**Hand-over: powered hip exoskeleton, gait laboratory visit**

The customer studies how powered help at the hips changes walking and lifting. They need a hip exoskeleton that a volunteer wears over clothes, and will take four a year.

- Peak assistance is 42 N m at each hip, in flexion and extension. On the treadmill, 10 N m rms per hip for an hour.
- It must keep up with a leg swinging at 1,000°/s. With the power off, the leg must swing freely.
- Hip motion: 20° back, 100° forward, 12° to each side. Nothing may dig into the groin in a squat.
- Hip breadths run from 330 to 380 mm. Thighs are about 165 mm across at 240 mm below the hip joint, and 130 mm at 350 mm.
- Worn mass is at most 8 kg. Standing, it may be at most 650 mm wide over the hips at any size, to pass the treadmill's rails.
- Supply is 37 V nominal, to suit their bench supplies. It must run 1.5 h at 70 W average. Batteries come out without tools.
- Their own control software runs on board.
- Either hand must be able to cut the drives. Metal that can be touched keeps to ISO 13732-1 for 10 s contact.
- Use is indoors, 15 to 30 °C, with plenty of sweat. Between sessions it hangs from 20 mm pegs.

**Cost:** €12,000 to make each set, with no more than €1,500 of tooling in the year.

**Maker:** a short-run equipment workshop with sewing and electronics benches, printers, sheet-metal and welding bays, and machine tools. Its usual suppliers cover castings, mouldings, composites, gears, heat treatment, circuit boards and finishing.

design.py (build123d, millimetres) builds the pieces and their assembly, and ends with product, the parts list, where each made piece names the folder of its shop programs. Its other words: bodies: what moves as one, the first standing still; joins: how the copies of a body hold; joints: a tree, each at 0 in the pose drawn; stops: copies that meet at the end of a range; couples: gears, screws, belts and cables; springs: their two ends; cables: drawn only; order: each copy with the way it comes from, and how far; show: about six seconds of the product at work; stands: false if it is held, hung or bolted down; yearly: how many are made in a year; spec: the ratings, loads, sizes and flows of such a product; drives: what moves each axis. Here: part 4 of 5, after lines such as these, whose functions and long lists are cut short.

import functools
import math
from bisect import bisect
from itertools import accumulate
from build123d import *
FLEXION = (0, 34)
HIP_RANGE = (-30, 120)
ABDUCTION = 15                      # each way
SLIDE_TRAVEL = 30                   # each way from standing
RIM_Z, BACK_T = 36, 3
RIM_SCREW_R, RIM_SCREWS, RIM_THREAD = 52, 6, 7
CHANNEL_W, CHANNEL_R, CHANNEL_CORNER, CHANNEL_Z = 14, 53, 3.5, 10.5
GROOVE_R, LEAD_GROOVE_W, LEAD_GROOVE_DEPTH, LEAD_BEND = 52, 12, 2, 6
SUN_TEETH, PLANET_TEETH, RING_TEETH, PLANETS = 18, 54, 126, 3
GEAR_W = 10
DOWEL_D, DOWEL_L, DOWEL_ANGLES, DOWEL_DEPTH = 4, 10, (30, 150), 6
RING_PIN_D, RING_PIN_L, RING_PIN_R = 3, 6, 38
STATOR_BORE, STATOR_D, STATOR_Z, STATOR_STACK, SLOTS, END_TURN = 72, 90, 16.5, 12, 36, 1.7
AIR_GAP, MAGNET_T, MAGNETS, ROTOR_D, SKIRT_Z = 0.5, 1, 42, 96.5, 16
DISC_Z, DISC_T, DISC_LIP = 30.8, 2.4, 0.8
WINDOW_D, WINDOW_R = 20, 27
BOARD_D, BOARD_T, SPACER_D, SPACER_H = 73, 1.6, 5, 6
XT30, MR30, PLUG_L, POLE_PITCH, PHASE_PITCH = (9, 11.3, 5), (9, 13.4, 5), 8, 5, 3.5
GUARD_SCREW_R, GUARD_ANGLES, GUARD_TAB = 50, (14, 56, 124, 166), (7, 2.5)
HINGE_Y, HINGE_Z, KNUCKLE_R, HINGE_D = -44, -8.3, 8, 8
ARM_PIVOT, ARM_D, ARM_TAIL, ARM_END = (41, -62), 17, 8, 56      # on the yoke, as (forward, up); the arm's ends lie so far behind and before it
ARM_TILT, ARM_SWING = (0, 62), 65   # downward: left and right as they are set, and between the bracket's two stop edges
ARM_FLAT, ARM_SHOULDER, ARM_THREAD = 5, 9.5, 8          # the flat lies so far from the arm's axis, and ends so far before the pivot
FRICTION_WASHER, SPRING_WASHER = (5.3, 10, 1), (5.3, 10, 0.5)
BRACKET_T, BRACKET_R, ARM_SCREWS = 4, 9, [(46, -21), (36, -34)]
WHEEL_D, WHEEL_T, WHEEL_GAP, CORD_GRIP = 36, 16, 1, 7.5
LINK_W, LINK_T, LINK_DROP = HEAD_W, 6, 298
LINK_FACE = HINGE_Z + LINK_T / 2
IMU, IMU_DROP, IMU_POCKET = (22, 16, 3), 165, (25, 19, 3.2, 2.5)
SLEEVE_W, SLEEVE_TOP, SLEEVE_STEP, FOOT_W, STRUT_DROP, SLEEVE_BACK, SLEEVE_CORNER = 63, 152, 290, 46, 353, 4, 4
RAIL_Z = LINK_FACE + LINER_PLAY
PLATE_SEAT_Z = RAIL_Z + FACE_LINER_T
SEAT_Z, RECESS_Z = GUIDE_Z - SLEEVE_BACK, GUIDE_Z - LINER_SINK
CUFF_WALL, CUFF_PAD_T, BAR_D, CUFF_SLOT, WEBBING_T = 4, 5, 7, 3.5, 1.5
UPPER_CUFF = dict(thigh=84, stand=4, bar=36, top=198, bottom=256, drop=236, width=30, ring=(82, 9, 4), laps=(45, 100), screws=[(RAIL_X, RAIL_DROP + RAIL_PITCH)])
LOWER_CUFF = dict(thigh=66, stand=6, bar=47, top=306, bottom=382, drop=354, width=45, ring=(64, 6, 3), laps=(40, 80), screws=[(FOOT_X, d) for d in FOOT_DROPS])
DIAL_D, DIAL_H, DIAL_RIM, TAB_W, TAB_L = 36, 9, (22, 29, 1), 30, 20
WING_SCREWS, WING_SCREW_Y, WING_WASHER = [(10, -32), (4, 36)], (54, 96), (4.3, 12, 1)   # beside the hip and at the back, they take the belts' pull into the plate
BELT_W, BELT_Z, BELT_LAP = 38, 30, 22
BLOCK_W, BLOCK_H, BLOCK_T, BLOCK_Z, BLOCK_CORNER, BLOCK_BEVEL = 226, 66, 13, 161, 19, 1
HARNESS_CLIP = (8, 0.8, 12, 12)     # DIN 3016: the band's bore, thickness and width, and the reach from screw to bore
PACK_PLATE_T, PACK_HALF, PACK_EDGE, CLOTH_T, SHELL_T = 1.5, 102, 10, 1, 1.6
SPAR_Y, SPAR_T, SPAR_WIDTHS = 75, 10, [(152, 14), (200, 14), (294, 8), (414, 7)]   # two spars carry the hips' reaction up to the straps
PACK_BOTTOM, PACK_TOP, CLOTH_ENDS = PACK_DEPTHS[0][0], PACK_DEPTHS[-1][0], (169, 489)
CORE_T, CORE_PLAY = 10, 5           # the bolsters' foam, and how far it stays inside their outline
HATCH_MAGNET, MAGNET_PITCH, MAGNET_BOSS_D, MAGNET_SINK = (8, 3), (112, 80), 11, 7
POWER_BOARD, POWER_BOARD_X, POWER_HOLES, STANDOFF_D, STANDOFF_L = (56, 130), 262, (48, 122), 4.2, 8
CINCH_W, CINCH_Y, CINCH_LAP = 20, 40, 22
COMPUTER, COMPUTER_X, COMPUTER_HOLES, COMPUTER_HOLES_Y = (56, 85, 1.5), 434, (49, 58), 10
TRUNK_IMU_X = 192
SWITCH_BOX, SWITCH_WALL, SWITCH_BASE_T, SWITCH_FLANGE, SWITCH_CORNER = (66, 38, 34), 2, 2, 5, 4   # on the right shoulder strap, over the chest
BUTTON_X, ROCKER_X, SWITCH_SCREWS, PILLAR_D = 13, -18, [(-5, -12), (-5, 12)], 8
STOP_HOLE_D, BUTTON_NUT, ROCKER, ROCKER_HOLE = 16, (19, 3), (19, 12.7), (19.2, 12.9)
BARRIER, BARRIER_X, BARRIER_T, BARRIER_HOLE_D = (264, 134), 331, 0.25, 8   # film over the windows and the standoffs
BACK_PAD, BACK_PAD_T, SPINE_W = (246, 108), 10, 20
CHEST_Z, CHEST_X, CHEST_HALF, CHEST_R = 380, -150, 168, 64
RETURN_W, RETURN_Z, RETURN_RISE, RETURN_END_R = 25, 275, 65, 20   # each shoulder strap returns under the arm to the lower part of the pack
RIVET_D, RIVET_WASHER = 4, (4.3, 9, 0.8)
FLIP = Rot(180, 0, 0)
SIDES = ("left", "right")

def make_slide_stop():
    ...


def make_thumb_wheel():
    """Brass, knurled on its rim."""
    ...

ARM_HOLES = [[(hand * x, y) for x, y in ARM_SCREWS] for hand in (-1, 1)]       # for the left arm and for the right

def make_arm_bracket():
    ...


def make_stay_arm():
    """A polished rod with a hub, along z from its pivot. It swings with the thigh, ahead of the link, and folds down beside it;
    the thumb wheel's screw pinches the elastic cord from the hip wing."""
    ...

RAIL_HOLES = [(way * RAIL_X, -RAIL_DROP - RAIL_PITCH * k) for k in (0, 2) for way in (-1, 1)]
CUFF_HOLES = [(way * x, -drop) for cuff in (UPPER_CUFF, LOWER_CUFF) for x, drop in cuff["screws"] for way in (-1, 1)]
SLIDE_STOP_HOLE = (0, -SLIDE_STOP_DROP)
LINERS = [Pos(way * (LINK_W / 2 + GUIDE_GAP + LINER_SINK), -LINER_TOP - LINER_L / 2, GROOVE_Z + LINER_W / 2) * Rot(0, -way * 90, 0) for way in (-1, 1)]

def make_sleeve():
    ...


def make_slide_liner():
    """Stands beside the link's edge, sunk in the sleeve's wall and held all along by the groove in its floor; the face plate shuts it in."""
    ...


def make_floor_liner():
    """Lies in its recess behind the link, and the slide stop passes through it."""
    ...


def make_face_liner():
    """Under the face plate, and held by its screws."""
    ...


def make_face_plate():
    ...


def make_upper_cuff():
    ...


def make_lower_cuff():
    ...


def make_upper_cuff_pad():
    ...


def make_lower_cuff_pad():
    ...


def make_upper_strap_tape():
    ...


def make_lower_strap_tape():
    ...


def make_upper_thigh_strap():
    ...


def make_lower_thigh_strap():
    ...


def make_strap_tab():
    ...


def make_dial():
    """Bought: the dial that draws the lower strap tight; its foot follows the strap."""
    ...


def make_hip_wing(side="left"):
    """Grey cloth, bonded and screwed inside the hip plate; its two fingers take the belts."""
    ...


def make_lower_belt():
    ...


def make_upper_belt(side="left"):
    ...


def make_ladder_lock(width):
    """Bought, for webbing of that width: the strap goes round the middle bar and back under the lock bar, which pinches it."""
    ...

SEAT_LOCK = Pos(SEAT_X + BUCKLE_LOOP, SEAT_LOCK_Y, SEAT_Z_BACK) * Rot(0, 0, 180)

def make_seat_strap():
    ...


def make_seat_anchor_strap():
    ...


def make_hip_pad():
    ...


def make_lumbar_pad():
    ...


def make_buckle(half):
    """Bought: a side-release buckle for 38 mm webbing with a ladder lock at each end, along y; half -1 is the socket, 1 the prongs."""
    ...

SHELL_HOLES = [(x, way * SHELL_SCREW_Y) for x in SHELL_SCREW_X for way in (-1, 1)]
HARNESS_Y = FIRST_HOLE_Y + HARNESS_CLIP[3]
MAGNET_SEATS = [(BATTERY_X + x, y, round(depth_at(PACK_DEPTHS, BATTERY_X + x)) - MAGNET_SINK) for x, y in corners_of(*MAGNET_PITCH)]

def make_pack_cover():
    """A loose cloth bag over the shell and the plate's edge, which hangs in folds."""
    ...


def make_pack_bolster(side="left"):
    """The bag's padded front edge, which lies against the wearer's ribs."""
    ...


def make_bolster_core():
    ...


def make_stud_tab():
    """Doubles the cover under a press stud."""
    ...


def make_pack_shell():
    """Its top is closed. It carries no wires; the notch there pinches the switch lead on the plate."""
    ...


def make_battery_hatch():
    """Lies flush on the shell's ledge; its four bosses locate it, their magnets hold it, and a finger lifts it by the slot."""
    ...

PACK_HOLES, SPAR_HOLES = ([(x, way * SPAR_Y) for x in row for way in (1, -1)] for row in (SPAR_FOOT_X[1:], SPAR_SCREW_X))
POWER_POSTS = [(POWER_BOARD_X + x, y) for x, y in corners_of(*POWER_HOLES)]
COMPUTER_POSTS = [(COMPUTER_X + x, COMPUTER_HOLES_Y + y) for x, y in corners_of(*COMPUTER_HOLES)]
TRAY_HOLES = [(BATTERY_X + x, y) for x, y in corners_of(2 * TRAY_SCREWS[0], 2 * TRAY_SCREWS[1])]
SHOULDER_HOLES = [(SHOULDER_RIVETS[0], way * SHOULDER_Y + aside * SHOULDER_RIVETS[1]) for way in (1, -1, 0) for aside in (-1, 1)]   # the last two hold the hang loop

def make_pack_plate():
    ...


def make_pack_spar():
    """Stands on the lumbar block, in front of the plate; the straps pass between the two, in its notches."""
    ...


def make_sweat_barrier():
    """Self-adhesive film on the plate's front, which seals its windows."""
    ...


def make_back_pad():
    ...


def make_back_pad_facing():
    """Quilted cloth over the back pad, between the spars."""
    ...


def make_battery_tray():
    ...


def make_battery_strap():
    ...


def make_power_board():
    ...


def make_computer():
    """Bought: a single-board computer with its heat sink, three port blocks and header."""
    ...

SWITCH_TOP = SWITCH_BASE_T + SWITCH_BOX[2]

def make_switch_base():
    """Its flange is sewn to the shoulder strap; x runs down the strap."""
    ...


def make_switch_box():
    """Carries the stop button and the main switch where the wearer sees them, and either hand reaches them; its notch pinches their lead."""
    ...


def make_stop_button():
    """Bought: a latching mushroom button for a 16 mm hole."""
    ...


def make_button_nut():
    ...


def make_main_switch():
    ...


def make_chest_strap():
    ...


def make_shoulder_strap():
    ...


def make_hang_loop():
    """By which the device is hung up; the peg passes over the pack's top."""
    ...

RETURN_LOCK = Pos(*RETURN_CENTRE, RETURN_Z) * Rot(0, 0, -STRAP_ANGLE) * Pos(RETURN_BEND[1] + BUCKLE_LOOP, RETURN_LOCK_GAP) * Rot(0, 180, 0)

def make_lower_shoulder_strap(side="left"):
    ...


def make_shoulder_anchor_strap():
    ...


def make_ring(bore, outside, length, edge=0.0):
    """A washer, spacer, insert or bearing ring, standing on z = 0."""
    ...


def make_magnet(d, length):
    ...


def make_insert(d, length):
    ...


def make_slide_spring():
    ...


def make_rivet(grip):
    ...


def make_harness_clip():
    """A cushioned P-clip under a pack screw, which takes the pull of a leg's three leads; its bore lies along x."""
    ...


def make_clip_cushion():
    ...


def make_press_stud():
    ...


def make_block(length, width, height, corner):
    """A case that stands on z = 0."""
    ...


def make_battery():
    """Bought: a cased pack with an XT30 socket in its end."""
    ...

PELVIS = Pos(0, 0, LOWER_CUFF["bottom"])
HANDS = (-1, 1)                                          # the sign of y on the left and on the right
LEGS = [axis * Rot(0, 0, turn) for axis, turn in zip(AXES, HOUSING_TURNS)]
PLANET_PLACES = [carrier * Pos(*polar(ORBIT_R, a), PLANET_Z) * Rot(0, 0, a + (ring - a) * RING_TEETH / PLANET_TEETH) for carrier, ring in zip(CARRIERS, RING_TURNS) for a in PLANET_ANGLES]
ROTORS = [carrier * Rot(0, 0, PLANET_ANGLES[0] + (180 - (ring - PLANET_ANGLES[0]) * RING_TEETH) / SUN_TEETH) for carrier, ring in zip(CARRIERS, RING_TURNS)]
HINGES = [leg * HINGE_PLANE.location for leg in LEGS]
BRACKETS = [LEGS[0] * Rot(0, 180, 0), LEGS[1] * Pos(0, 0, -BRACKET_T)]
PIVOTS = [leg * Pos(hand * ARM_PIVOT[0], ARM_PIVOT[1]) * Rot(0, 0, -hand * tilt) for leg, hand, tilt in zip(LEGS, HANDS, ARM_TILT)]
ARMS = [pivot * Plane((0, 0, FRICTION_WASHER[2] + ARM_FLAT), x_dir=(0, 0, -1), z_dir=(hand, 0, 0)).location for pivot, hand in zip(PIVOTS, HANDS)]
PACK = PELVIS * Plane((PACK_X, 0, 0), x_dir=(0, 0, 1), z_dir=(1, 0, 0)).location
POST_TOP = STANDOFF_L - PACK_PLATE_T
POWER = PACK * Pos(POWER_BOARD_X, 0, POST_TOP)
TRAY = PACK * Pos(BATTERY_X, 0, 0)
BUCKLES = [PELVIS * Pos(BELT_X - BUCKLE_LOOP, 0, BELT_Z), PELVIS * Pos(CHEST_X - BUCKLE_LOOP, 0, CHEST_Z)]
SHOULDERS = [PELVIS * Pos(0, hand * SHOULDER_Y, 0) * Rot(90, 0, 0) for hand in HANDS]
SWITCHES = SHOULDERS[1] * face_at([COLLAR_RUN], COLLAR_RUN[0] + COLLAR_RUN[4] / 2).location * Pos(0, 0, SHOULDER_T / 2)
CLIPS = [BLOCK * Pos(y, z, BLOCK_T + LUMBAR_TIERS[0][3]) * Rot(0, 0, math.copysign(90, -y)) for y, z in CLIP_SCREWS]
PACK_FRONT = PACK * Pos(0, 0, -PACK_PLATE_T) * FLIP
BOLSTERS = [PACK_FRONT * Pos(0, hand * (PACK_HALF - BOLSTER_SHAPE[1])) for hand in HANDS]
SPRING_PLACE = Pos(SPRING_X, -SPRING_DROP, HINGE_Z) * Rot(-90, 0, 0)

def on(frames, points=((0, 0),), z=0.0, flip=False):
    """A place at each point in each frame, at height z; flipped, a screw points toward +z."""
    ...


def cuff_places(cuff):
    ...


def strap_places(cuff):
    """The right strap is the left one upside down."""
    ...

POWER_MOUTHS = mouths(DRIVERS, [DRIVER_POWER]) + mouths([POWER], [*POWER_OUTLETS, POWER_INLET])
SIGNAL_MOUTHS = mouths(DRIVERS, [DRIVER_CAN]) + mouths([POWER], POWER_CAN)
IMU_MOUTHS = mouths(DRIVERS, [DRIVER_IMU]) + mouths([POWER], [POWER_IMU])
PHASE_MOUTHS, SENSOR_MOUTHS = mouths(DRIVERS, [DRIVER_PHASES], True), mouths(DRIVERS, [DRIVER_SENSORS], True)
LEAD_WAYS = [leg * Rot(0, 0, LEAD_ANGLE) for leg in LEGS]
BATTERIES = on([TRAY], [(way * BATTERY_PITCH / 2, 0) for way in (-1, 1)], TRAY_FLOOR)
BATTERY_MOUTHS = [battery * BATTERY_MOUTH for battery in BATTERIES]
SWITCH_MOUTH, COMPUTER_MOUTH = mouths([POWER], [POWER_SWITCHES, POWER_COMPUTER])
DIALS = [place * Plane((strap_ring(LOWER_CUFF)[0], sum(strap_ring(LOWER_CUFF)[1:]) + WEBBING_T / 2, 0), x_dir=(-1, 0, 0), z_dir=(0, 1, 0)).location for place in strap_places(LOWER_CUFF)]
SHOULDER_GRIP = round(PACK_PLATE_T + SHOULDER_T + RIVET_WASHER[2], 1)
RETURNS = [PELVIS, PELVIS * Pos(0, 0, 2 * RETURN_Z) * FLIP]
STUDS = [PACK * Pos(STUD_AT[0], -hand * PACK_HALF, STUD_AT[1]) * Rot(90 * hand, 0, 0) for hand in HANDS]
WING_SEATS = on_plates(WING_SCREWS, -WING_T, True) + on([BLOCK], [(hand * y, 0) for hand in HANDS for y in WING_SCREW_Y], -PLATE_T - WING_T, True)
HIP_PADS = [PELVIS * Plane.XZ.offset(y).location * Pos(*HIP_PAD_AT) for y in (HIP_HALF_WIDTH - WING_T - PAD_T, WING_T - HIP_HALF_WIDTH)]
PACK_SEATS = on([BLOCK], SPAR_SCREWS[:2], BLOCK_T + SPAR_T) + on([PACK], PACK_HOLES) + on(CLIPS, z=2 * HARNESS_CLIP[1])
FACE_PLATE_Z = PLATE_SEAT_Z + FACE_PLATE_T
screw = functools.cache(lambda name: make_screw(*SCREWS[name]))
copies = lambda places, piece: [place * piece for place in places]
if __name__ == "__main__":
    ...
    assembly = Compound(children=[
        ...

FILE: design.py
        *copies([*[leg * Pos(0, -IMU_DROP, LINK_FACE - LINK_T + IMU_POCKET[2] - IMU[2]) * Rot(0, 0, 90) for leg in LEGS], PACK * Pos(TRUNK_IMU_X, 0, 0)], make_block(*IMU, 2)),  # Inertial unit
        *copies(LEGS, make_sleeve()),  # Sleeve
        *copies([leg * place for leg in LEGS for place in LINERS], make_slide_liner()),  # Slide liner
        *copies(on(LEGS, z=RECESS_Z), make_floor_liner()),  # Floor liner
        *copies([leg * SPRING_PLACE for leg in LEGS], make_slide_spring()),  # Slide spring
        *copies(on(LEGS, z=RAIL_Z), make_face_liner()),  # Face liner
        *copies(on(LEGS, z=PLATE_SEAT_Z), make_face_plate()),  # Face plate
        *copies(on(LEGS, [SLIDE_STOP_HOLE], RECESS_Z), make_slide_stop()),  # Slide stop
        *copies(on(LEGS, [SLIDE_STOP_HOLE], FACE_PLATE_Z), screw("Slide stop screw")),  # Slide stop screw
        *copies(on(LEGS, RAIL_HOLES, FACE_PLATE_Z), screw("Rail screw")),  # Rail screw
        *copies(on(LEGS, CUFF_HOLES, FACE_PLATE_Z), screw("Cuff screw")),  # Cuff screw
        *copies([p for leg in LEGS for p in on([leg], RAIL_HOLES, RAIL_Z) + on([leg], [SLIDE_STOP_HOLE], RECESS_Z)], make_insert(3, SLEEVE_BACK)),  # Sleeve insert
        *copies(on(LEGS, CUFF_HOLES, SEAT_Z), make_insert(3, 5)),  # Cuff insert
        *copies(cuff_places(UPPER_CUFF), make_upper_cuff()),  # Upper cuff
        *copies(cuff_places(LOWER_CUFF), make_lower_cuff()),  # Lower cuff
        *copies(cuff_places(UPPER_CUFF), make_upper_cuff_pad()),  # Upper cuff pad
        *copies(cuff_places(LOWER_CUFF), make_lower_cuff_pad()),  # Lower cuff pad
        *copies(strap_places(UPPER_CUFF), make_upper_thigh_strap()),  # Upper thigh strap
        *copies(strap_places(LOWER_CUFF), make_lower_thigh_strap()),  # Lower thigh strap
        *copies(strap_places(UPPER_CUFF), make_upper_strap_tape()),  # Upper strap tape
        *copies(strap_places(LOWER_CUFF), make_lower_strap_tape()),  # Lower strap tape
        *copies(strap_places(LOWER_CUFF), make_strap_tab()),  # Strap tab
        *copies(DIALS, make_dial()),  # Strap dial
        *copies(on(DIALS, z=DIAL_H), make_ring(*DIAL_RIM, 0.3)),  # Strap dial rim
        PELVIS * make_hip_wing("left"),  # Left hip wing-1
        PELVIS * make_hip_wing("right"),  # Right hip wing-1
        *copies(WING_SEATS, make_ring(*WING_WASHER)),  # Wing washer
        *copies(on(WING_SEATS, z=WING_WASHER[2]), screw("Wing screw")),  # Wing screw
        *copies([PELVIS, PELVIS * Pos(0, 0, 2 * BELT_Z) * FLIP], make_lower_belt()),  # Lower belt
        PELVIS * make_upper_belt("left"),  # Left upper belt-1
        PELVIS * make_upper_belt("right"),  # Right upper belt-1
        PELVIS * make_seat_strap(),  # Seat strap-1
        PELVIS * make_seat_anchor_strap(),  # Seat anchor strap-1
        PELVIS * SEAT_LOCK * make_ladder_lock(BELT_W),  # Seat lock-1
        *copies(BUCKLES, make_buckle(-1)),  # Buckle socket
        *copies(BUCKLES, make_buckle(1)),  # Buckle prongs
        *copies(HIP_PADS, make_hip_pad()),  # Hip pad
        PELVIS * make_lumbar_pad(),  # Lumbar pad-1
        *copies(BRACKETS, make_arm_bracket()),  # Arm bracket
        *copies([p for leg, holes in zip(LEGS, ARM_HOLES) for p in on([leg], holes, -BRACKET_T, True)], screw("Arm screw")),  # Arm screw
        *copies(ARMS, make_stay_arm()),  # Stay arm
        *copies(PIVOTS, make_ring(*FRICTION_WASHER)),  # Friction washer
        *copies(on(PIVOTS, z=-BRACKET_T, flip=True), make_ring(*SPRING_WASHER)),  # Pivot wave washer
        *copies(on(PIVOTS, z=-BRACKET_T - SPRING_WASHER[2], flip=True), screw("Pivot screw")),  # Pivot screw
        *copies(on(ARMS, z=ARM_END + WHEEL_GAP), make_thumb_wheel()),  # Thumb wheel
        *copies(on(ARMS, z=ARM_END + WHEEL_GAP + WHEEL_T), screw("Cord screw")),  # Cord screw
        PACK * Pos(0, 0, -PACK_PLATE_T) * make_pack_plate(),  # Pack plate-1
        *copies(on([PACK], [(0, -hand * SPAR_Y) for hand in HANDS], -PACK_PLATE_T - SPAR_T), make_pack_spar()),  # Pack spar
        *copies(on([PACK], SPAR_HOLES), screw("Spar screw")),  # Spar screw
        *copies(PACK_SEATS, screw("Pack screw with thread lock")),  # Pack screw with thread lock
        *copies(CLIPS, make_harness_clip()),  # Harness clip
        *copies(CLIPS, make_clip_cushion()),  # Harness clip cushion
        PACK * make_pack_shell(),  # Pack shell-1
        PACK * make_pack_cover(),  # Pack cover-1
        BOLSTERS[0] * make_pack_bolster("left"),  # Left pack bolster-1
        BOLSTERS[1] * make_pack_bolster("right"),  # Right pack bolster-1
        *copies([place * Plane.XZ.offset(-CORE_T / 2).location for place in BOLSTERS], make_bolster_core()),  # Bolster core
        *copies(STUDS, make_stud_tab()),  # Stud tab
        *copies(on(STUDS, z=CLOTH_T), make_press_stud()),  # Press stud
        PACK * make_battery_hatch(),  # Battery hatch-1
        *copies([PACK * Pos(x, y, z + up) for up in (-HATCH_MAGNET[1], 0) for x, y, z in MAGNET_SEATS], make_magnet(*HATCH_MAGNET)),  # Hatch magnet
        *copies(on([PACK], SHELL_HOLES + TRAY_HOLES, 0, True), make_insert(3, 5)),  # Pack insert
        *copies(on([PACK], SHELL_HOLES + TRAY_HOLES, -PACK_PLATE_T, True), screw("Shell screw")),  # Shell screw
        *copies(on([PACK], POWER_POSTS, -PACK_PLATE_T), make_ring(3, STANDOFF_D, STANDOFF_L)),  # Power board standoff
        POWER * make_power_board(),  # Power board-1
        *copies(on([PACK], POWER_POSTS, POST_TOP + BOARD_T), screw("Power board screw")),  # Power board screw
        *copies(on([PACK], COMPUTER_POSTS, -PACK_PLATE_T), make_ring(2.5, STANDOFF_D, STANDOFF_L)),  # Computer standoff
        PACK * Pos(COMPUTER_X, 0, POST_TOP) * make_computer(),  # Computer-1
        *copies(on([PACK], COMPUTER_POSTS, POST_TOP + COMPUTER[2]), screw("Computer screw")),  # Computer screw
        TRAY * make_battery_tray(),  # Battery tray-1
        *copies(BATTERIES, make_battery()),  # Battery
        *copies([TRAY * Pos(0, way * CINCH_Y, 0) * Rot(90, 0, 0) for way in (-1, 1)], make_battery_strap()),  # Battery strap
        SWITCHES * make_switch_base(),  # Switch base-1
        SWITCHES * make_switch_box(),  # Switch box-1
        *copies(on([SWITCHES], SWITCH_SCREWS, SWITCH_TOP - SWITCH_WALL), make_insert(3, 5)),  # Switch box insert
        *copies(on([SWITCHES], SWITCH_SCREWS, SWITCH_TOP), screw("Switch box screw")),  # Switch box screw
        SWITCHES * Pos(BUTTON_X, 0, SWITCH_TOP) * make_stop_button(),  # Emergency stop button-1
        SWITCHES * Pos(BUTTON_X, 0, SWITCH_TOP - SWITCH_WALL - BUTTON_NUT[1]) * make_button_nut(),  # Button nut-1
        SWITCHES * Pos(ROCKER_X, 0, SWITCH_TOP) * make_main_switch(),  # Main switch-1
        PACK * Pos(0, 0, -PACK_PLATE_T - BARRIER_T) * make_sweat_barrier(),  # Sweat barrier-1
        PACK * Pos(0, 0, -PACK_PLATE_T - BARRIER_T - BACK_PAD_T) * make_back_pad(),  # Back pad-1
        PACK_FRONT * Pos(0, 0, BARRIER_T) * make_back_pad_facing(),  # Back pad facing-1
        *copies([PELVIS, PELVIS * Pos(0, 0, 2 * CHEST_Z) * FLIP], make_chest_strap()),  # Chest strap
        *copies(SHOULDERS, make_shoulder_strap()),  # Shoulder strap
        PACK * Pos(0, 0, -PACK_PLATE_T - WEBBING_T) * make_hang_loop(),  # Hang loop-1
        PELVIS * make_lower_shoulder_strap("left"),  # Left lower shoulder strap-1
        PELVIS * make_lower_shoulder_strap("right"),  # Right lower shoulder strap-1
        *copies([place * RETURN_LOCK for place in RETURNS], make_ladder_lock(RETURN_W)),  # Shoulder lock
        *copies(RETURNS, make_shoulder_anchor_strap()),  # Shoulder anchor strap
        *copies(on([PACK], SHOULDER_HOLES), make_rivet(SHOULDER_GRIP)),  # Shoulder rivet
        *copies(on([PACK], SHOULDER_HOLES, -SHOULDER_GRIP), make_ring(*RIVET_WASHER)),  # Rivet washer
    ])


# ================================================================ product
BLACK, BRIGHT, NYLON, WEBBING, PACK_CLOTH = "black anodised", "aluminium", "#26242a plastic", "#2a2629 fabric", "#2e2f2c fabric"
AL_6061, AL_7075, GEAR_STEEL = "aluminium 6061-T6", "aluminium 7075-T6", "case-hardening steel 16MnCr5"
MADE = {
    "Left hip plate": (AL_7075, "#7d786f paint"), "Right hip plate": (AL_7075, "#7d786f paint"), "Lumbar block": (AL_6061, "#55524c paint"), "Lumbar cover": ("PA12", "#8e8d88 plastic"),
    "Hip hub": (AL_7075, BRIGHT), "Stop post": ("stainless steel 303", "stainless steel"), "Finger guard": ("PA12", NYLON),
    "Carrier": (AL_7075, BRIGHT), "Carrier cap": (AL_7075, BRIGHT), "Planet gear": (GEAR_STEEL, "steel"), "Sun gear": (GEAR_STEEL, "steel"),
    "Ring gear": ("alloy steel 42CrMo4", "steel"), "Ring adapter": (AL_6061, BRIGHT), "Rotor hub": (AL_7075, BRIGHT),
    "Housing": (AL_6061, BLACK), "Back housing": (AL_6061, BLACK), "Driver cover": (AL_6061, BLACK), "Driver board": ("FR4", "green"), "Lead clamp": ("PA12", NYLON),
    "Yoke": (AL_6061, BLACK), "Hang loop": ("fabric", "#1c1c1c fabric"), "Hinge pin": ("alloy steel 42CrMo4", "nickel"),
    "Thigh link": (AL_7075, BLACK), "Lead duct": ("PA12", "#b3202c plastic"), "Sleeve": ("PA12", NYLON), "Face plate": (AL_6061, BLACK), "Slide stop": ("stainless steel 303", "stainless steel"),
    "Upper cuff": ("PA12", NYLON), "Lower cuff": ("PA12", NYLON), "Upper cuff pad": ("foam", "#222222 foam"), "Lower cuff pad": ("foam", "#222222 foam"),
    "Upper thigh strap": ("fabric", WEBBING), "Lower thigh strap": ("fabric", WEBBING), "Strap tab": ("fabric", "#9a9a30 fabric"),
    "Left hip wing": ("fabric", "#7e7f8a fabric"), "Right hip wing": ("fabric", "#7e7f8a fabric"), "Lower belt": ("fabric", "#403c41 fabric"),
    "Left upper belt": ("fabric", WEBBING), "Right upper belt": ("fabric", WEBBING), "Seat strap": ("fabric", WEBBING),
    "Hip pad": ("foam", "#55565e foam"), "Lumbar pad": ("foam", "#55565e foam"), "Stay arm": (AL_6061, "polished aluminium"), "Arm bracket": (AL_6061, BLACK), "Thumb wheel": ("brass C360", "brass"),
    "Pack plate": ("aluminium 5052-H32", BLACK), "Pack shell": ("PA12", NYLON), "Pack cover": ("fabric", PACK_CLOTH), "Power board": ("FR4", "green"),
    "Battery tray": ("PA12", NYLON), "Battery strap": ("fabric", WEBBING), "Back pad": ("foam", "#1c1c1c foam"), "Chest strap": ("fabric", WEBBING), "Shoulder strap": ("fabric", "#1c1c1c fabric"),
    "Lead guard": ("PA12", NYLON), "Slide liner": ("PTFE", "#26242a plastic"), "Slide spring": ("stainless steel 304", "stainless steel"), "Battery hatch": ("PA12", NYLON),
    "Switch base": ("PA12", NYLON), "Switch box": ("PA12", "#e0b020 plastic"), "Upper strap tape": ("fabric", WEBBING), "Lower strap tape": ("fabric", WEBBING),
    "Face liner": ("PTFE", "#26242a plastic"), "Floor liner": ("PTFE", "#26242a plastic"), "Seat anchor strap": ("fabric", WEBBING), "Left lower shoulder strap": ("fabric", "#1c1c1c fabric"),
    "Right lower shoulder strap": ("fabric", "#1c1c1c fabric"), "Shoulder anchor strap": ("fabric", "#1c1c1c fabric"), "Back pad facing": ("fabric", "#1c1c1c fabric"), "Sweat barrier": ("PET", "black plastic"),
    "Left pack bolster": ("fabric", PACK_CLOTH), "Right pack bolster": ("fabric", PACK_CLOTH), "Bolster core": ("foam", "#1c1c1c foam"), "Stud tab": ("fabric", PACK_CLOTH), "Pack spar": (AL_7075, BLACK),
}
MOTOR = "frameless outer-rotor BLDC motor 90 x 12, 36 slots, 42 poles of N42SH, 16 turns a tooth in star, class H, 37 V, 0.65 ohm warm, 2.4 N m rated, 5.6 N m peak, with thermistor"
CROSS_ROLLER = "crossed roller bearing RA5008UU 50 x 66 x 8, clearance C0"
BUCKLE, DIAL = "side-release buckle for 38 mm webbing, ladder lock at each end", "strap tensioning dial 36 mm"
P_CLIP = "P-clip DIN 3016-1 5 x 12 with EPDM cushion, for M5"
# name: what is ordered, finish, material, grams
BOUGHT = {
    "Motor stator": (MOTOR, "copper", "electrical steel M270-35A", 193), "Motor rotor": (MOTOR, "blackened steel", "mild steel S235", 88),
    "Output bearing inner ring": (CROSS_ROLLER, "steel", "bearing steel 100Cr6", 40), "Output bearing outer ring": (CROSS_ROLLER, "steel", "bearing steel 100Cr6", 40),
    "Inner bearing shim": ("laminated peel shim 50.2 x 55 x 0.3", "stainless steel", "stainless steel 304", 0.6),
    "Outer bearing shim": ("laminated peel shim 61 x 65.8 x 0.3", "stainless steel", "stainless steel 304", 0.8),
    "Gap pad": ("self-adhesive silicone thermal gap pad 38 x 6 x 6.5, soft, 5 W/mK", "#8f9bb0 rubber", "silicone", 4),
    "Needle bearing": ("drawn cup needle bearing HK0609 6 x 10 x 9", "steel", "bearing steel 100Cr6", 2.1),
    "Planet pin": ("hardened and ground dowel pin ISO 8734 6 x 26", "steel", "bearing steel 100Cr6", 5.7),

    "Thrust washer": ("bronze thrust washer 6 x 12 x 0.5", "bronze", "phosphor bronze", 0.4), "Sun key": ("parallel key DIN 6885 A 2 x 2 x 10", "steel", "steel C45", 0.2),
    "Wave washer": ("bearing preload wave washer 17 x 20.5, 1.5 mm free", "steel", "spring steel", 0.2),
    "Encoder magnet": ("diametric encoder magnet 8 x 2.5", "nickel", "steel C45", 1),
    "Joint encoder ring": ("absolute magnetic encoder code ring 55 x 63 x 2.5", "blackened steel", "stainless steel 430", 10),
    "Joint encoder readhead": ("absolute magnetic encoder readhead, 17 bit, SSI, 3.3 V, with JST GH socket", "black plastic", "PBT-GF30", 2),
    "Driver spacer": ("aluminium spacer 2.7 x 5 x 6", BRIGHT, AL_6061, 0.2), "Stop buffer": ("urethane buffer sleeve 12.6 x 19 x 14, 90 Shore A", "black rubber", "TPU", 2.7),
    "Hinge bush": ("flanged polymer bush 8 x 10 x 8", "#55565e plastic", "PA6", 0.5),
    "Power socket": ("XT30PW-M board socket, 30 A peak", "#e0b020 plastic", "PA6", 1.5), "Power plug": ("XT30U-F plug, 30 A peak", "#e0b020 plastic", "PA6", 1.2),
    "Phase socket": ("MR30PW-M board socket, 3 poles, 30 A peak", "#e0b020 plastic", "PA6", 2), "Phase plug": ("MR30-FB plug, 3 poles, 30 A peak", "#e0b020 plastic", "PA6", 1.6),
    "Signal socket": ("JST GH board socket, 4 ways", "#cfcabb plastic", "PA6", 0.2), "Signal plug": ("JST GH plug, 4 ways", "#cfcabb plastic", "PA6", 0.1),
    "Inertial socket": ("JST GH board socket, 5 ways", "#cfcabb plastic", "PA6", 0.2), "Inertial plug": ("JST GH plug, 5 ways", "#cfcabb plastic", "PA6", 0.1),
    "Switch socket": ("JST GH board socket, 7 ways", "#cfcabb plastic", "PA6", 0.3), "Switch plug": ("JST GH plug, 7 ways", "#cfcabb plastic", "PA6", 0.1),
    "Readhead plug": ("JST GH plug, 4 ways", "#cfcabb plastic", "PA6", 0.1),
    "Sensor socket": ("JST GH board socket, 6 ways", "#cfcabb plastic", "PA6", 0.3), "Sensor plug": ("JST GH plug, 6 ways", "#cfcabb plastic", "PA6", 0.1),
    "Computer socket": ("JST GH board socket, 14 ways", "#cfcabb plastic", "PA6", 0.4), "Computer plug": ("JST GH plug, 14 ways", "#cfcabb plastic", "PA6", 0.2),
    "Inertial unit": ("cased 6-axis inertial sensor module, UART, 3.3 V", "black plastic", "ABS", 2),
    "Strap dial": (DIAL, "black plastic", "PA6", 8), "Strap dial rim": (DIAL, BRIGHT, AL_6061, 1),
    "Buckle socket": (BUCKLE, "black plastic", "acetal (POM)", 11), "Buckle prongs": (BUCKLE, "black plastic", "acetal (POM)", 10),
    "Seat lock": ("ladder lock for 38 mm webbing", "black plastic", "acetal (POM)", 6), "Shoulder lock": ("ladder lock for 25 mm webbing", "black plastic", "acetal (POM)", 4),
    "Press stud": ("press stud 10 mm", "nickel", "brass C260", 1), "Wing washer": ("large washer ISO 7093 M4, 4.3 x 12 x 1", "stainless steel", "stainless steel 304", 0.8),
    "Harness clip": (P_CLIP, "blackened steel", "steel DC01", 3), "Harness clip cushion": (P_CLIP, "black rubber", "rubber EPDM", 0.5),
    "Lead sleeve": ("slit silicone cable sleeve 1.6 x 8.6 x 5.5", "black rubber", "silicone", 0.4),
    "Computer": ("single-board computer 85 x 56, 5 V 7 W, with heat sink", "#2a6a3a plastic", "PBT-GF30", 55),
    "Battery": ("lithium polymer battery 18.5 V 3 Ah, 30 C, with protection board, thermistor and XT30 socket", "#2b4a8c plastic", "PVC", 400),
    "Emergency stop button": ("emergency stop button 16 mm, latching, normally closed, 24 V 1 A", "#c0281e plastic", "PC", 16),
    "Button nut": ("panel nut M16 x 1", "nickel", "brass C360", 2),
}
# name: male, thread, pitch, from and to along z
THREADS = {"Emergency stop button": (True, STOP_HOLE_D, 1, 0, -12), "Button nut": (False, STOP_HOLE_D, 1, 0, BUTTON_NUT[1])}
CATALOGUE = {
    "Sun bearing inner ring": "BEARING 686", "Sun bearing outer ring": "BEARING 686", "Rotor bearing inner ring": "BEARING 6801", "Rotor bearing outer ring": "BEARING 6801",
    "Hub dowel": f"ISO2338 {DOWEL_D}x{DOWEL_L}", "Ring pin": f"ISO2338 {RING_PIN_D}x{RING_PIN_L}", "Hinge clip": "DIN6799 6", "Sleeve insert": "INSERT M3x4", "Cuff insert": "INSERT M3x5",
    "Pack insert": "INSERT M3x5", "Power board standoff": f"STANDOFF M3x{STANDOFF_L}", "Computer standoff": f"STANDOFF M2.5x{STANDOFF_L}",
    "Main switch": "SWITCH rocker", "Shoulder rivet": f"RIVET {RIVET_D}x{SHOULDER_GRIP}", "Rivet washer": "ISO7089 M4",
    "Friction washer": "NYLON M5", "Pivot wave washer": "DIN137 M5", "Switch box insert": "INSERT M3x5", "Hatch magnet": "MAGNET {}x{}".format(*HATCH_MAGNET),
}
BLACK_SCREWS = ("Rim screw", "Cover screw", "Yoke screw", "Guard screw", "Post screw", "Shell screw")

# How many copies each leg has, by the body that carries them
ON_PELVIS = {"Hip hub": 1, "Hub screw": 6, "Hub dowel": 4, "Joint encoder ring": 1, "Stop post": 1, "Post screw": 1, "Carrier": 1, "Carrier cap": 1, "Cap screw": 3, "Planet pin": 3, "Thrust washer": 6,
             "Output bearing inner ring": 1, "Sun bearing outer ring": 1, "Inner bearing shim": 1, "Block screw": 4, "Hip pad": 1, "Lower belt": 1,
             "Chest strap": 1, "Shoulder strap": 1, "Shoulder rivet": 2, "Shoulder lock": 1, "Shoulder anchor strap": 1, "Stud tab": 1, "Press stud": 1, "Pack spar": 1, "Bolster core": 1}
ON_HOUSING = {"Housing": 1, "Output bearing outer ring": 1, "Ring gear": 1, "Ring adapter": 1, "Ring pin": 3, "Adapter screw": 4, "Motor stator": 1, "Back housing": 1, "Rim screw": RIM_SCREWS,
              "Rotor bearing outer ring": 1, "Wave washer": 1, "Driver spacer": 4, "Driver board": 1, "Driver screw": 4, "Driver cover": 1, "Cover screw": 2, "Lead clamp": 1, "Clamp screw": 2,
              "Power socket": 1, "Power plug": 1, "Signal socket": 1, "Signal plug": 1, "Inertial socket": 1, "Inertial plug": 1,
              "Phase socket": 1, "Phase plug": 1, "Sensor socket": 1, "Sensor plug": 1, "Yoke": 1, "Yoke screw": 8,
              "Joint encoder readhead": 1, "Readhead screw": 2, "Lead sleeve": 1, "Stop buffer": 2, "Finger guard": 1, "Guard screw": len(GUARD_ANGLES), "Hinge pin": 1, "Hinge clip": 1,
              "Outer bearing shim": 1, "Lead guard": 1, "Lead guard screw": 2, "Gap pad": 1, "Readhead plug": 1, "Arm bracket": 1, "Arm screw": 2}
ON_ARM = {"Stay arm": 1, "Friction washer": 1, "Pivot wave washer": 1, "Pivot screw": 1, "Thumb wheel": 1, "Cord screw": 1}
ON_ROTOR = {"Sun gear": 1, "Sun key": 1, "Rotor hub": 1, "Motor rotor": 1, "Encoder magnet": 1, "Sun bearing inner ring": 1, "Rotor bearing inner ring": 1}
ON_LINK = {"Thigh link": 1, "Hinge bush": 2, "Lead duct": 1, "Duct screw": 1, "Inertial unit": 1, "Slide spring": 1}
ON_SLEEVE = {"Sleeve": 1, "Face plate": 1, "Slide stop": 1, "Slide stop screw": 1, "Rail screw": 4, "Cuff screw": 6, "Sleeve insert": 5, "Cuff insert": 6, "Upper cuff": 1, "Lower cuff": 1,
             "Upper cuff pad": 1, "Lower cuff pad": 1, "Upper thigh strap": 1, "Lower thigh strap": 1, "Strap tab": 1, "Strap dial": 1, "Strap dial rim": 1,
             "Slide liner": len(LINERS), "Floor liner": 1, "Face liner": 1, "Upper strap tape": 1, "Lower strap tape": 1}
PER_LEG = {**ON_PELVIS, **ON_HOUSING, **ON_ARM, **ON_ROTOR, **ON_LINK, **ON_SLEEVE, "Planet gear": PLANETS, "Needle bearing": PLANETS}


def threads_of(name):
    if name not in THREADS:
        return {}
    male, d, pitch, start, end = THREADS[name]
    return {"threads": [{"male": male, "d": d, "pitch": pitch, "from": [0, 0, start], "to": [0, 0, end]}]}


def numbers(name, first, last):
    return [f"{name}-{n}" for n in range(first, last + 1)]


def of_leg(k, *names):
    return [copy for name in names for copy in numbers(name, k * PER_LEG[name] + 1, (k + 1) * PER_LEG[name])]


def point(frame, *xyz):
    return [round(v, 3) for v in (frame * Pos(*xyz)).position]


def heading(frame, *xyz):
    return [round(v, 5) for v in ((frame * Pos(*xyz)).position - frame.position).normalized()]


def put(names, frame, way, travel):
    return {"put": names, "from": heading(frame, *way), "travel": travel}


def threaded(*names):
    # Cloth and webbing: straps are threaded; wings and tabs are laid on, and bonded or sewn
    return [{"put": [name], "in_place": "threaded"} for name in names]


def group(name, *steps):
    return {"group": name, "steps": list(steps)}


def plugged(names, places):
    return [put([name], place, (1, 0, 0), 12) for name, place in zip(names, places)]


OUT, IN = (0, 0, 1), (0, 0, -1)


def leg_joins(k):
    own, side = lambda *names: of_leg(k, *names), SIDES[k].capitalize()
    kinds = ("Power", "Signal", "Inertial", "Phase", "Sensor")
    pairs = [
        ("Output bearing outer ring", "Housing", "press"), ("Sun bearing outer ring", "Carrier", "press"), ("Rotor bearing inner ring", "Rotor hub", "press"),
        ("Sun bearing inner ring", "Sun gear", "press"),            # a push fit, which the wave washer keeps on its shoulder
        ("Planet pin", "Carrier", "press"), ("Needle bearing", "Planet gear", "press"), ("Sun gear", "Rotor hub", "press"), ("Ring pin", "Housing", "press"), ("Hinge bush", "Thigh link", "press"),
        ("Motor rotor", "Rotor hub", "glue"), ("Encoder magnet", "Rotor hub", "glue"), ("Ring gear", "Ring adapter", "glue"), ("Motor stator", "Ring adapter", "glue"), ("Joint encoder ring", "Hip hub", "glue"),
        ("Stop buffer", "Yoke", "press"), ("Lead sleeve", "Housing", "press"), ("Inertial unit", "Thigh link", "glue"), ("Lead duct", "Thigh link", "glue"),
        ("Sleeve insert", "Sleeve", "press"),                       # knurled inserts are set with heat, here and in cuffs, switch base and pack
        ("Upper cuff pad", "Upper cuff", "glue"), ("Lower cuff pad", "Lower cuff", "glue"),         # all pads sit on glued hook-and-loop tape, and peel off
        ("Upper thigh strap", "Upper cuff", "sew"),                 # its rear end, round the bar
        ("Lower thigh strap", "Lower cuff", "tie"),                 # round both bars
        ("Upper strap tape", "Upper thigh strap", "sew"), ("Lower strap tape", "Lower thigh strap", "sew"),
        ("Gap pad", "Driver cover", "glue"), ("Readhead plug", "Joint encoder readhead", "press"),
        ("Strap tab", "Lower thigh strap", "sew"), ("Shoulder anchor strap", "Shoulder lock", "sew"), ("Press stud", "Stud tab", "crimp"),
        ("Chest strap", "Pack spar", "tie"), ("Shoulder anchor strap", "Pack spar", "tie"),         # wound round it, and sewn to themselves
        ("Strap dial", "Lower thigh strap", "glue"),                # its foot is sewn on
        ("Thumb wheel", "Cord screw", "glue"),                      # screwed up to the head with strong thread lock
        *[(f"{kind} socket", "Driver board", "solder") for kind in kinds],
        *[(f"{kind} plug", f"{kind} socket", "press") for kind in kinds],   # all plugs come out by hand: their contacts grip, or they latch
    ]
    joins = [[a, own(other)[n % PER_LEG[other]], how] for name, other, how in pairs for n, a in enumerate(own(name))]
    plate, wing, upper, bolster, lower = (f"{side} {name}-1" for name in ("hip plate", "hip wing", "upper belt", "pack bolster", "lower shoulder strap"))
    (belt,), (chest,), half, seat = own("Lower belt"), own("Chest strap"), ("Buckle socket", "Buckle prongs")[k], ("Seat anchor strap-1", "Seat strap-1")[k]
    joins += [[dowel, own("Carrier")[0] if n < 2 else plate, "press"] for n, dowel in enumerate(own("Hub dowel"))]
    joins += [[insert, own("Upper cuff" if n < 2 else "Lower cuff")[0], "press"] for n, insert in enumerate(own("Cuff insert"))]
    joins += [[wing, plate, "glue"], [*own("Hip pad"), wing, "glue"], ["Lumbar pad-1", wing, "glue"], [belt, wing, "sew"], [upper, wing, "sew"], [upper, belt, "sew"],
              [seat, wing, "sew"], [lower, *own("Shoulder strap"), "sew"], [*own("Stud tab"), "Pack cover-1", "sew"],
              [bolster, "Pack plate-1", "glue"], [*own("Bolster core"), "Pack plate-1", "glue"],
              [belt, f"{half}-1", "tie"], [chest, f"{half}-2", "tie"], [lower, *own("Shoulder lock"), "tie"],      # wound round the bars of the ladder locks
              [seat, "Seat lock-1", ("sew", "tie")[k]]]
    return joins


def stay_range(k):
    """The play at the arm's shoulder lets it go a little past each of the bracket's edges."""
    corner = math.sqrt((ARM_D / 2) ** 2 - (ARM_FLAT + FRICTION_WASHER[2]) ** 2)
    past = math.degrees(math.acos(BRACKET_R / math.hypot(ARM_SHOULDER, corner)) - math.atan2(corner, ARM_SHOULDER))
    return [round(ARM_TILT[k] - ARM_SWING - past, 1), round(ARM_TILT[k] + past, 1)]


def leg_joints(k):
    """The hip's range is the controller's; its buffers lie a degree beyond."""
    side, leg, axis, flexed = SIDES[k], LEGS[k], [0, 1, 0], FLEXION[k]
    return [{"name": f"{side} hip", "type": "hinge", "on": "pelvis", "moves": f"{side} housing", "at": point(leg, 0, 0, 0), "axis": axis, "range": [end - flexed for end in HIP_RANGE]},
            {"name": f"{side} rotor", "type": "hinge", "on": "pelvis", "moves": f"{side} rotor", "at": point(leg, 0, 0, DISC_Z), "axis": axis},
            *[{"name": f"{side} planet {n + 1}", "type": "hinge", "on": "pelvis", "moves": f"{side} planet {n + 1}", "at": point(PLANET_PLACES[k * PLANETS + n], 0, 0, GEAR_W / 2), "axis": axis} for n in range(PLANETS)],
            {"name": f"{side} abduction", "type": "hinge", "on": f"{side} housing", "moves": f"{side} link", "at": point(HINGES[k], 0, 0, 0), "axis": heading(leg, -1, 0, 0), "range": [-ABDUCTION, ABDUCTION],
             "holds_by": "load"},       # hinge and slide are free, and follow the wearer's leg
            {"name": f"{side} thigh slide", "type": "slide", "on": f"{side} link", "moves": f"{side} sleeve", "at": point(leg, *SLIDE_STOP_HOLE, HINGE_Z), "axis": heading(leg, 0, 1, 0), "range": [-SLIDE_TRAVEL, SLIDE_TRAVEL],
             "holds_by": "load"},
            {"name": f"{side} stay", "type": "hinge", "on": f"{side} housing", "moves": f"{side} stay", "at": point(PIVOTS[k], 0, 0, 0), "axis": axis, "range": stay_range(k),
             "holds_by": of_leg(k, "Friction washer", "Arm bracket")}]


def leg_couples(k):
    """The carrier stands with the pelvis, and the ring turns with the leg; the gears run in grease."""
    side, planets = SIDES[k], of_leg(k, "Planet gear")
    return [*[{"follows": f"{side} planet {n + 1}", "drive": f"{side} hip", "ratio": RING_TEETH / PLANET_TEETH, "between": [planet, *of_leg(k, "Ring gear")]} for n, planet in enumerate(planets)],
            {"follows": f"{side} rotor", "drive": f"{side} planet 1", "ratio": -PLANET_TEETH / SUN_TEETH, "between": [*of_leg(k, "Sun gear"), planets[0]]}]


def leg_steps(k):
    # The motor's harness goes in with the stator: its lower bend is potted in the adapter's notch, and the readhead's plug passes the housing's floor
    # The rotor is lowered on its three jack screws. The lead guard is screwed over the leads, and their slack is drawn up through the window as the back housing closes
    side, leg, own = SIDES[k], LEGS[k], lambda *names: of_leg(k, *names)
    first = lambda name: {"put": own(name)}
    fit = lambda what, way, travel: put(own(what) if isinstance(what, str) else what, leg, way, travel)
    part = lambda name: [f"@{side} {name}"]
    washers, dowels, inserts = own("Thrust washer"), own("Hub dowel"), own("Cuff insert")
    plate, wing = (f"{side.capitalize()} {name}-1" for name in ("hip plate", "hip wing"))
    on_wing = [put([f"{name}-{n + 1}"], WING_SEATS[n], OUT, 10) for n in range(len(WING_SEATS)) if n // 2 % 2 == k for name in ("Wing washer", "Wing screw")]
    return [
        *[group(f"{side} planet {n + 1}", {"put": [gear]}, fit([needles], OUT, 12)) for n, (gear, needles) in enumerate(zip(own("Planet gear"), own("Needle bearing")))],
        group(f"{side} carrier", first("Carrier"), fit(own("Sun bearing outer ring", "Sun bearing inner ring"), OUT, 20), fit("Planet pin", OUT, 27), fit(dowels[:2], IN, 8), fit(washers[:3], OUT, 16),
              *[fit(part(f"planet {n + 1}"), OUT, 16) for n in range(PLANETS)], fit(washers[3:], OUT, 6), fit("Carrier cap", OUT, 6), fit("Cap screw", OUT, 12), fit("Inner bearing shim", IN, 15)),
        group(f"{side} rotor", first("Sun gear"), put(own("Sun key"), ROTORS[k], (1, 0, 0), 5), fit("Rotor hub", OUT, 16), fit("Motor rotor", IN, 26), fit("Encoder magnet", OUT, 5),
              fit(own("Rotor bearing outer ring", "Rotor bearing inner ring"), OUT, 9)),
        group(f"{side} back", first("Back housing"), fit("Lead guard", IN, 5), fit("Lead guard screw", IN, 8)),
        group(f"{side} driver", first("Driver board"), fit(own("Power socket", "Signal socket", "Inertial socket"), OUT, 8), fit(own("Phase socket", "Sensor socket"), IN, 8),
              *plugged(own("Phase plug", "Sensor plug"), [PHASE_MOUTHS[k], SENSOR_MOUTHS[k]])),
        group(f"{side} cover", first("Driver cover"), fit("Gap pad", IN, 16)),
        group(f"{side} link", first("Thigh link"), *[fit([bush], (way, 0, 0), 10) for bush, way in zip(own("Hinge bush"), (1, -1))], fit("Inertial unit", IN, 6), fit("Lead duct", OUT, 6), fit("Duct screw", OUT, 8)),
        *[group(f"{side} {name.lower()}", first(name), fit(some, OUT, 8), fit(f"{name} pad", IN, 25)) for name, some in (("Upper cuff", inserts[:2]), ("Lower cuff", inserts[2:]))],
        group(f"{side} sleeve", first("Sleeve"), fit("Sleeve insert", OUT, 12), fit("Floor liner", OUT, 10), fit("Slide liner", OUT, 12)),
        group(f"{side} hub", first("Hip hub"), fit("Joint encoder ring", OUT, 7)),
        group(f"{side} thumb screw", first("Thumb wheel"), put(own("Cord screw"), ARMS[k], OUT, 26)),
        group(f"{side} stay", first("Stay arm"), put(part("thumb screw"), ARMS[k], OUT, 12), fit("Friction washer", IN, 6), fit("Arm bracket", IN, 12), fit("Pivot wave washer", IN, 6), fit("Pivot screw", IN, 14)),
        group(f"{side} plate", {"put": [plate]}, fit(dowels[2:], OUT, 8), fit("Stop post", OUT, 6), fit("Post screw", IN, 18)),
        group(f"{side} leg", first("Housing"), fit("Ring pin", OUT, 32), fit("Outer bearing shim", OUT, 36), fit(own("Output bearing outer ring", "Output bearing inner ring"), OUT, 36), fit(part("carrier"), OUT, 42),
              fit("Ring gear", OUT, 28), fit("Ring adapter", OUT, 28), fit("Adapter screw", IN, 18), fit("Motor stator", OUT, 24), fit("Lead sleeve", IN, 12),
              fit(part("rotor"), OUT, 30), fit("Wave washer", OUT, 4), fit(part("back"), OUT, 28), fit("Rim screw", OUT, 13),
              fit("Driver spacer", OUT, 6), fit(part("driver"), OUT, 8), fit("Driver screw", OUT, 18), fit(part("cover"), OUT, 15), fit("Cover screw", OUT, 20),
              fit(own("Power plug", "Signal plug", "Inertial plug"), (0, -1, 0), 12), fit("Lead clamp", (0, -1, 0), 22), fit("Clamp screw", OUT, 20),
              fit("Yoke", IN, 10), fit("Yoke screw", IN, 32), fit("Joint encoder readhead", IN, 18), fit("Readhead screw", IN, 22),
              *plugged(own("Readhead plug"), [LEAD_WAYS[k]]), fit("Stop buffer", IN, 18), fit("Finger guard", IN, 20), fit("Guard screw", IN, 22),
              fit(part("link"), IN, 18), fit("Hinge pin", (-1, 0, 0), 90), put(own("Hinge clip"), HINGES[k], (-1, 0, 0), 14), fit(part("stay"), IN, 30), fit("Arm screw", IN, 20),
              fit(part("sleeve"), IN, 12), fit(own("Slide stop", "Slide spring"), OUT, 10), fit("Face liner", OUT, 6), fit("Face plate", OUT, 6), fit(own("Rail screw", "Slide stop screw"), OUT, 14),
              fit(part("hub"), IN, 22), fit(part("plate"), IN, 20), fit("Hub screw", IN, 38),
              fit(part("upper cuff"), IN, 8), fit(part("lower cuff"), IN, 8), fit("Cuff screw", OUT, 20),
              *threaded(*own("Upper thigh strap", "Lower thigh strap", "Upper strap tape", "Lower strap tape", "Strap tab")), fit(own("Strap dial", "Strap dial rim"), IN, 10),
              *threaded(wing), *on_wing, fit("Hip pad", IN, 12))]


PACK_SOCKETS = numbers("Power socket", 3, 5) + numbers("Signal socket", 3, 4) + ["Inertial socket-3", "Switch socket-1", "Computer socket-1"]
PACK_PLUGS = [name.replace("socket", "plug") for name in PACK_SOCKETS]
BATTERY_PLUGS = numbers("Power plug", 6, 7)
STANDOFFS = numbers("Power board standoff", 1, 4) + numbers("Computer standoff", 1, 4)
HATCH_MAGNETS = numbers("Hatch magnet", 1, 8)
PACK_JOINS = [*[[socket, "Power board-1", "solder"] for socket in PACK_SOCKETS], *[[plug, socket, "press"] for plug, socket in zip(PACK_PLUGS + BATTERY_PLUGS, PACK_SOCKETS + numbers("Battery", 1, 2))],
              *[[post, "Pack plate-1", "press"] for post in STANDOFFS], *[[f"Pack insert-{n}", "Pack shell-1" if n <= len(SHELL_HOLES) else "Battery tray-1", "press"] for n in range(1, 11)],
              ["Pack cover-1", "Pack shell-1", "glue"],                             # its hem sits on glued hook-and-loop tape, and peels off
              ["Hang loop-1", "Pack plate-1", "glue"],                              # under its rivets, so that it can't turn on them
              ["Inertial unit-3", "Pack plate-1", "glue"], ["Sweat barrier-1", "Pack plate-1", "glue"], ["Back pad-1", "Sweat barrier-1", "glue"], ["Back pad facing-1", "Sweat barrier-1", "glue"],
              ["Main switch-1", "Switch box-1", "snap"],
              ["Switch base-1", "Shoulder strap-2", "sew"], *[[f"Switch box insert-{n}", "Switch base-1", "press"] for n in (1, 2)],
              *[[magnet, "Pack shell-1" if n < 4 else "Battery hatch-1", "glue"] for n, magnet in enumerate(HATCH_MAGNETS)], *[[a, b, "magnet"] for a, b in zip(HATCH_MAGNETS[4:], HATCH_MAGNETS)],
              *[[f"Battery strap-{n}", "Battery tray-1", "tie"] for n in (1, 2)]]      # closed by hook and loop
PACK_STEPS = [
    group("power board", {"put": ["Power board-1"]}, put(PACK_SOCKETS, PACK, OUT, 8)),
    group("batteries", {"put": ["Battery tray-1"]}, put(numbers("Pack insert", 7, 10), PACK, IN, 8), put(numbers("Battery", 1, 2), PACK, OUT, 14), *[{"put": [f"Battery strap-{n}"], "in_place": "wound"} for n in (1, 2)]),
    group("pack shell", {"put": ["Pack shell-1"]}, put(numbers("Pack insert", 1, 6), PACK, IN, 8), put(HATCH_MAGNETS[:4], PACK, OUT, 16)),
    group("hatch", {"put": ["Battery hatch-1"]}, put(HATCH_MAGNETS[4:], PACK, IN, 20)),
    group("pack cover", {"put": ["Pack cover-1"]}, *[put([f"{name}-{k + 1}"], STUDS[k], OUT, 5) for name in ("Stud tab", "Press stud") for k in range(2)]),
    group("switch base", {"put": ["Switch base-1"]}, put(numbers("Switch box insert", 1, 2), SWITCHES, OUT, 8)),
    group("switch box", {"put": ["Switch box-1"]}, put(["Emergency stop button-1", "Main switch-1"], SWITCHES, OUT, 30), put(["Button nut-1"], SWITCHES, IN, 34)),
    group("pack", {"put": ["Pack plate-1"]}, put(STANDOFFS, PACK, IN, 8), put(["Sweat barrier-1"], PACK, IN, 6), put(numbers("Pack spar", 1, 2), PACK, IN, 6), put(numbers("Spar screw", 1, 6), PACK, OUT, 10),
          *threaded(*numbers("Chest strap", 1, 2), *numbers("Shoulder strap", 1, 2), *numbers("Shoulder anchor strap", 1, 2), "Left lower shoulder strap-1", "Right lower shoulder strap-1"),
          *[put([f"Shoulder lock-{k + 1}"], place * RETURN_LOCK, (-1, 0, 0), 15) for k, place in enumerate(RETURNS)],
          put(["@switch base"], SWITCHES, OUT, 10), put(["@switch box"], SWITCHES, OUT, 36), put(numbers("Switch box screw", 1, 2), SWITCHES, OUT, 22),
          put(["Hang loop-1"], PACK, IN, 6), put(numbers("Rivet washer", 1, 6), PACK, IN, 6), put(numbers("Shoulder rivet", 1, 6), PACK, OUT, 12), put(["Inertial unit-3"], PACK, OUT, 6), put(["@power board"], PACK, OUT, 8), put(numbers("Power board screw", 1, 4), PACK, OUT, 10),
          put(["Computer-1"], PACK, OUT, 8), put(numbers("Computer screw", 1, 4), PACK, OUT, 22), put(["@batteries"], PACK, OUT, 8), put(numbers("Shell screw", 7, 10), PACK, IN, 10)),
]
# The legs' leads are laid in the clips from the side and plugged once the pack is on; the shell's notches then close over them
ORDER = [*leg_steps(0), *leg_steps(1), *PACK_STEPS,
         {"put": ["Lumbar block-1"]}, put(["@left leg"], PACK, IN, 10), put(["@right leg"], PACK, IN, 10), put(numbers("Block screw", 1, 8), PACK, IN, 20),
         put(["Lumbar cover-1"], PACK, OUT, 10), put(["@pack"], PACK, OUT, 24), *[put([f"Harness clip-{n}", f"Harness clip cushion-{n}"], PACK, OUT, 6) for n in (1, 2)], put(numbers("Pack screw with thread lock", 1, 6), PACK, OUT, 22),
         *plugged(PACK_PLUGS + BATTERY_PLUGS, POWER_MOUTHS[2:] + SIGNAL_MOUTHS[2:] + IMU_MOUTHS[2:] + [SWITCH_MOUTH, COMPUTER_MOUTH] + BATTERY_MOUTHS),
         put(["@pack shell"], PACK, OUT, 45), put(numbers("Shell screw", 1, 6), PACK, IN, 30), put(["@hatch"], PACK, OUT, 16), put(["@pack cover"], PACK, OUT, 75),
         *[put(of_leg(k, "Bolster core"), PACK, (0, -hand, 0), 22) for k, hand in enumerate(HANDS)], *threaded("Left pack bolster-1", "Right pack bolster-1"),
         put(["Back pad-1"], PACK, IN, 16), put(["Back pad facing-1"], PACK, IN, 16), put(["Lumbar pad-1"], PACK, IN, 30),
         *threaded("Seat anchor strap-1", "Seat strap-1", *numbers("Lower belt", 1, 2), "Left upper belt-1", "Right upper belt-1"),
         *[put([f"Buckle socket-{n}", f"Buckle prongs-{n}"], PACK, IN, 15) for n in (1, 2)], put(["Seat lock-1"], PACK, OUT, 15)]


def cable(d, finish, *legs):
    """legs: (body, frame, [(point, direction), ...])"""
    return {"d": d, "finish": finish, "through": [[body, point(frame, *p), heading(frame, *way)] for body, frame, stations in legs for p, way in stations]}


RED, DARK, WHITE = "#c8202c rubber", "black rubber", "#e8e8e8 rubber"
LEAD_R, LEAD_Z = CHANNEL_R - 1.3, RIM_Z + LEAD_GROOVE_DEPTH / 2
PACK_PLUG_Z = POST_TOP + BOARD_T + XT30[2] / 2


def round_the_rotor(aside):
    """Behind the lead guard: up the channel in the housing's wall, and inward in the back housing's groove."""
    return [((LEAD_R, aside, LEAD_Z - LEAD_BEND), OUT), ((LEAD_R - LEAD_BEND, aside, LEAD_Z), (-1, 0, 0)), ((WINDOW_R + WINDOW_D / 2 - 2, aside, LEAD_Z), (-1, 0, 0))]


def from_stator(aside):
    low = SKIRT_Z - 4.1
    return [((LEAD_R - LEAD_BEND - 5.1, aside, STATOR_Z - END_TURN), (1, 0, -1.7)), ((LEAD_R - LEAD_BEND, aside, low), (1, 0, 0)), ((LEAD_R, aside, low + LEAD_BEND), OUT)]


def into_pack(hand, aside, back):
    """Up behind the lumbar block, through the clip and the shell's notch."""
    x, y = CLIPS[0].position.X + HARNESS_CLIP[1] + HARNESS_CLIP[0] / 2 + back, hand * HARNESS_Y + aside
    return [((x, y, BLOCK_Z - BLOCK_H / 2), OUT), ((x, y, PACK_BOTTOM + PACK_EDGE), OUT)]
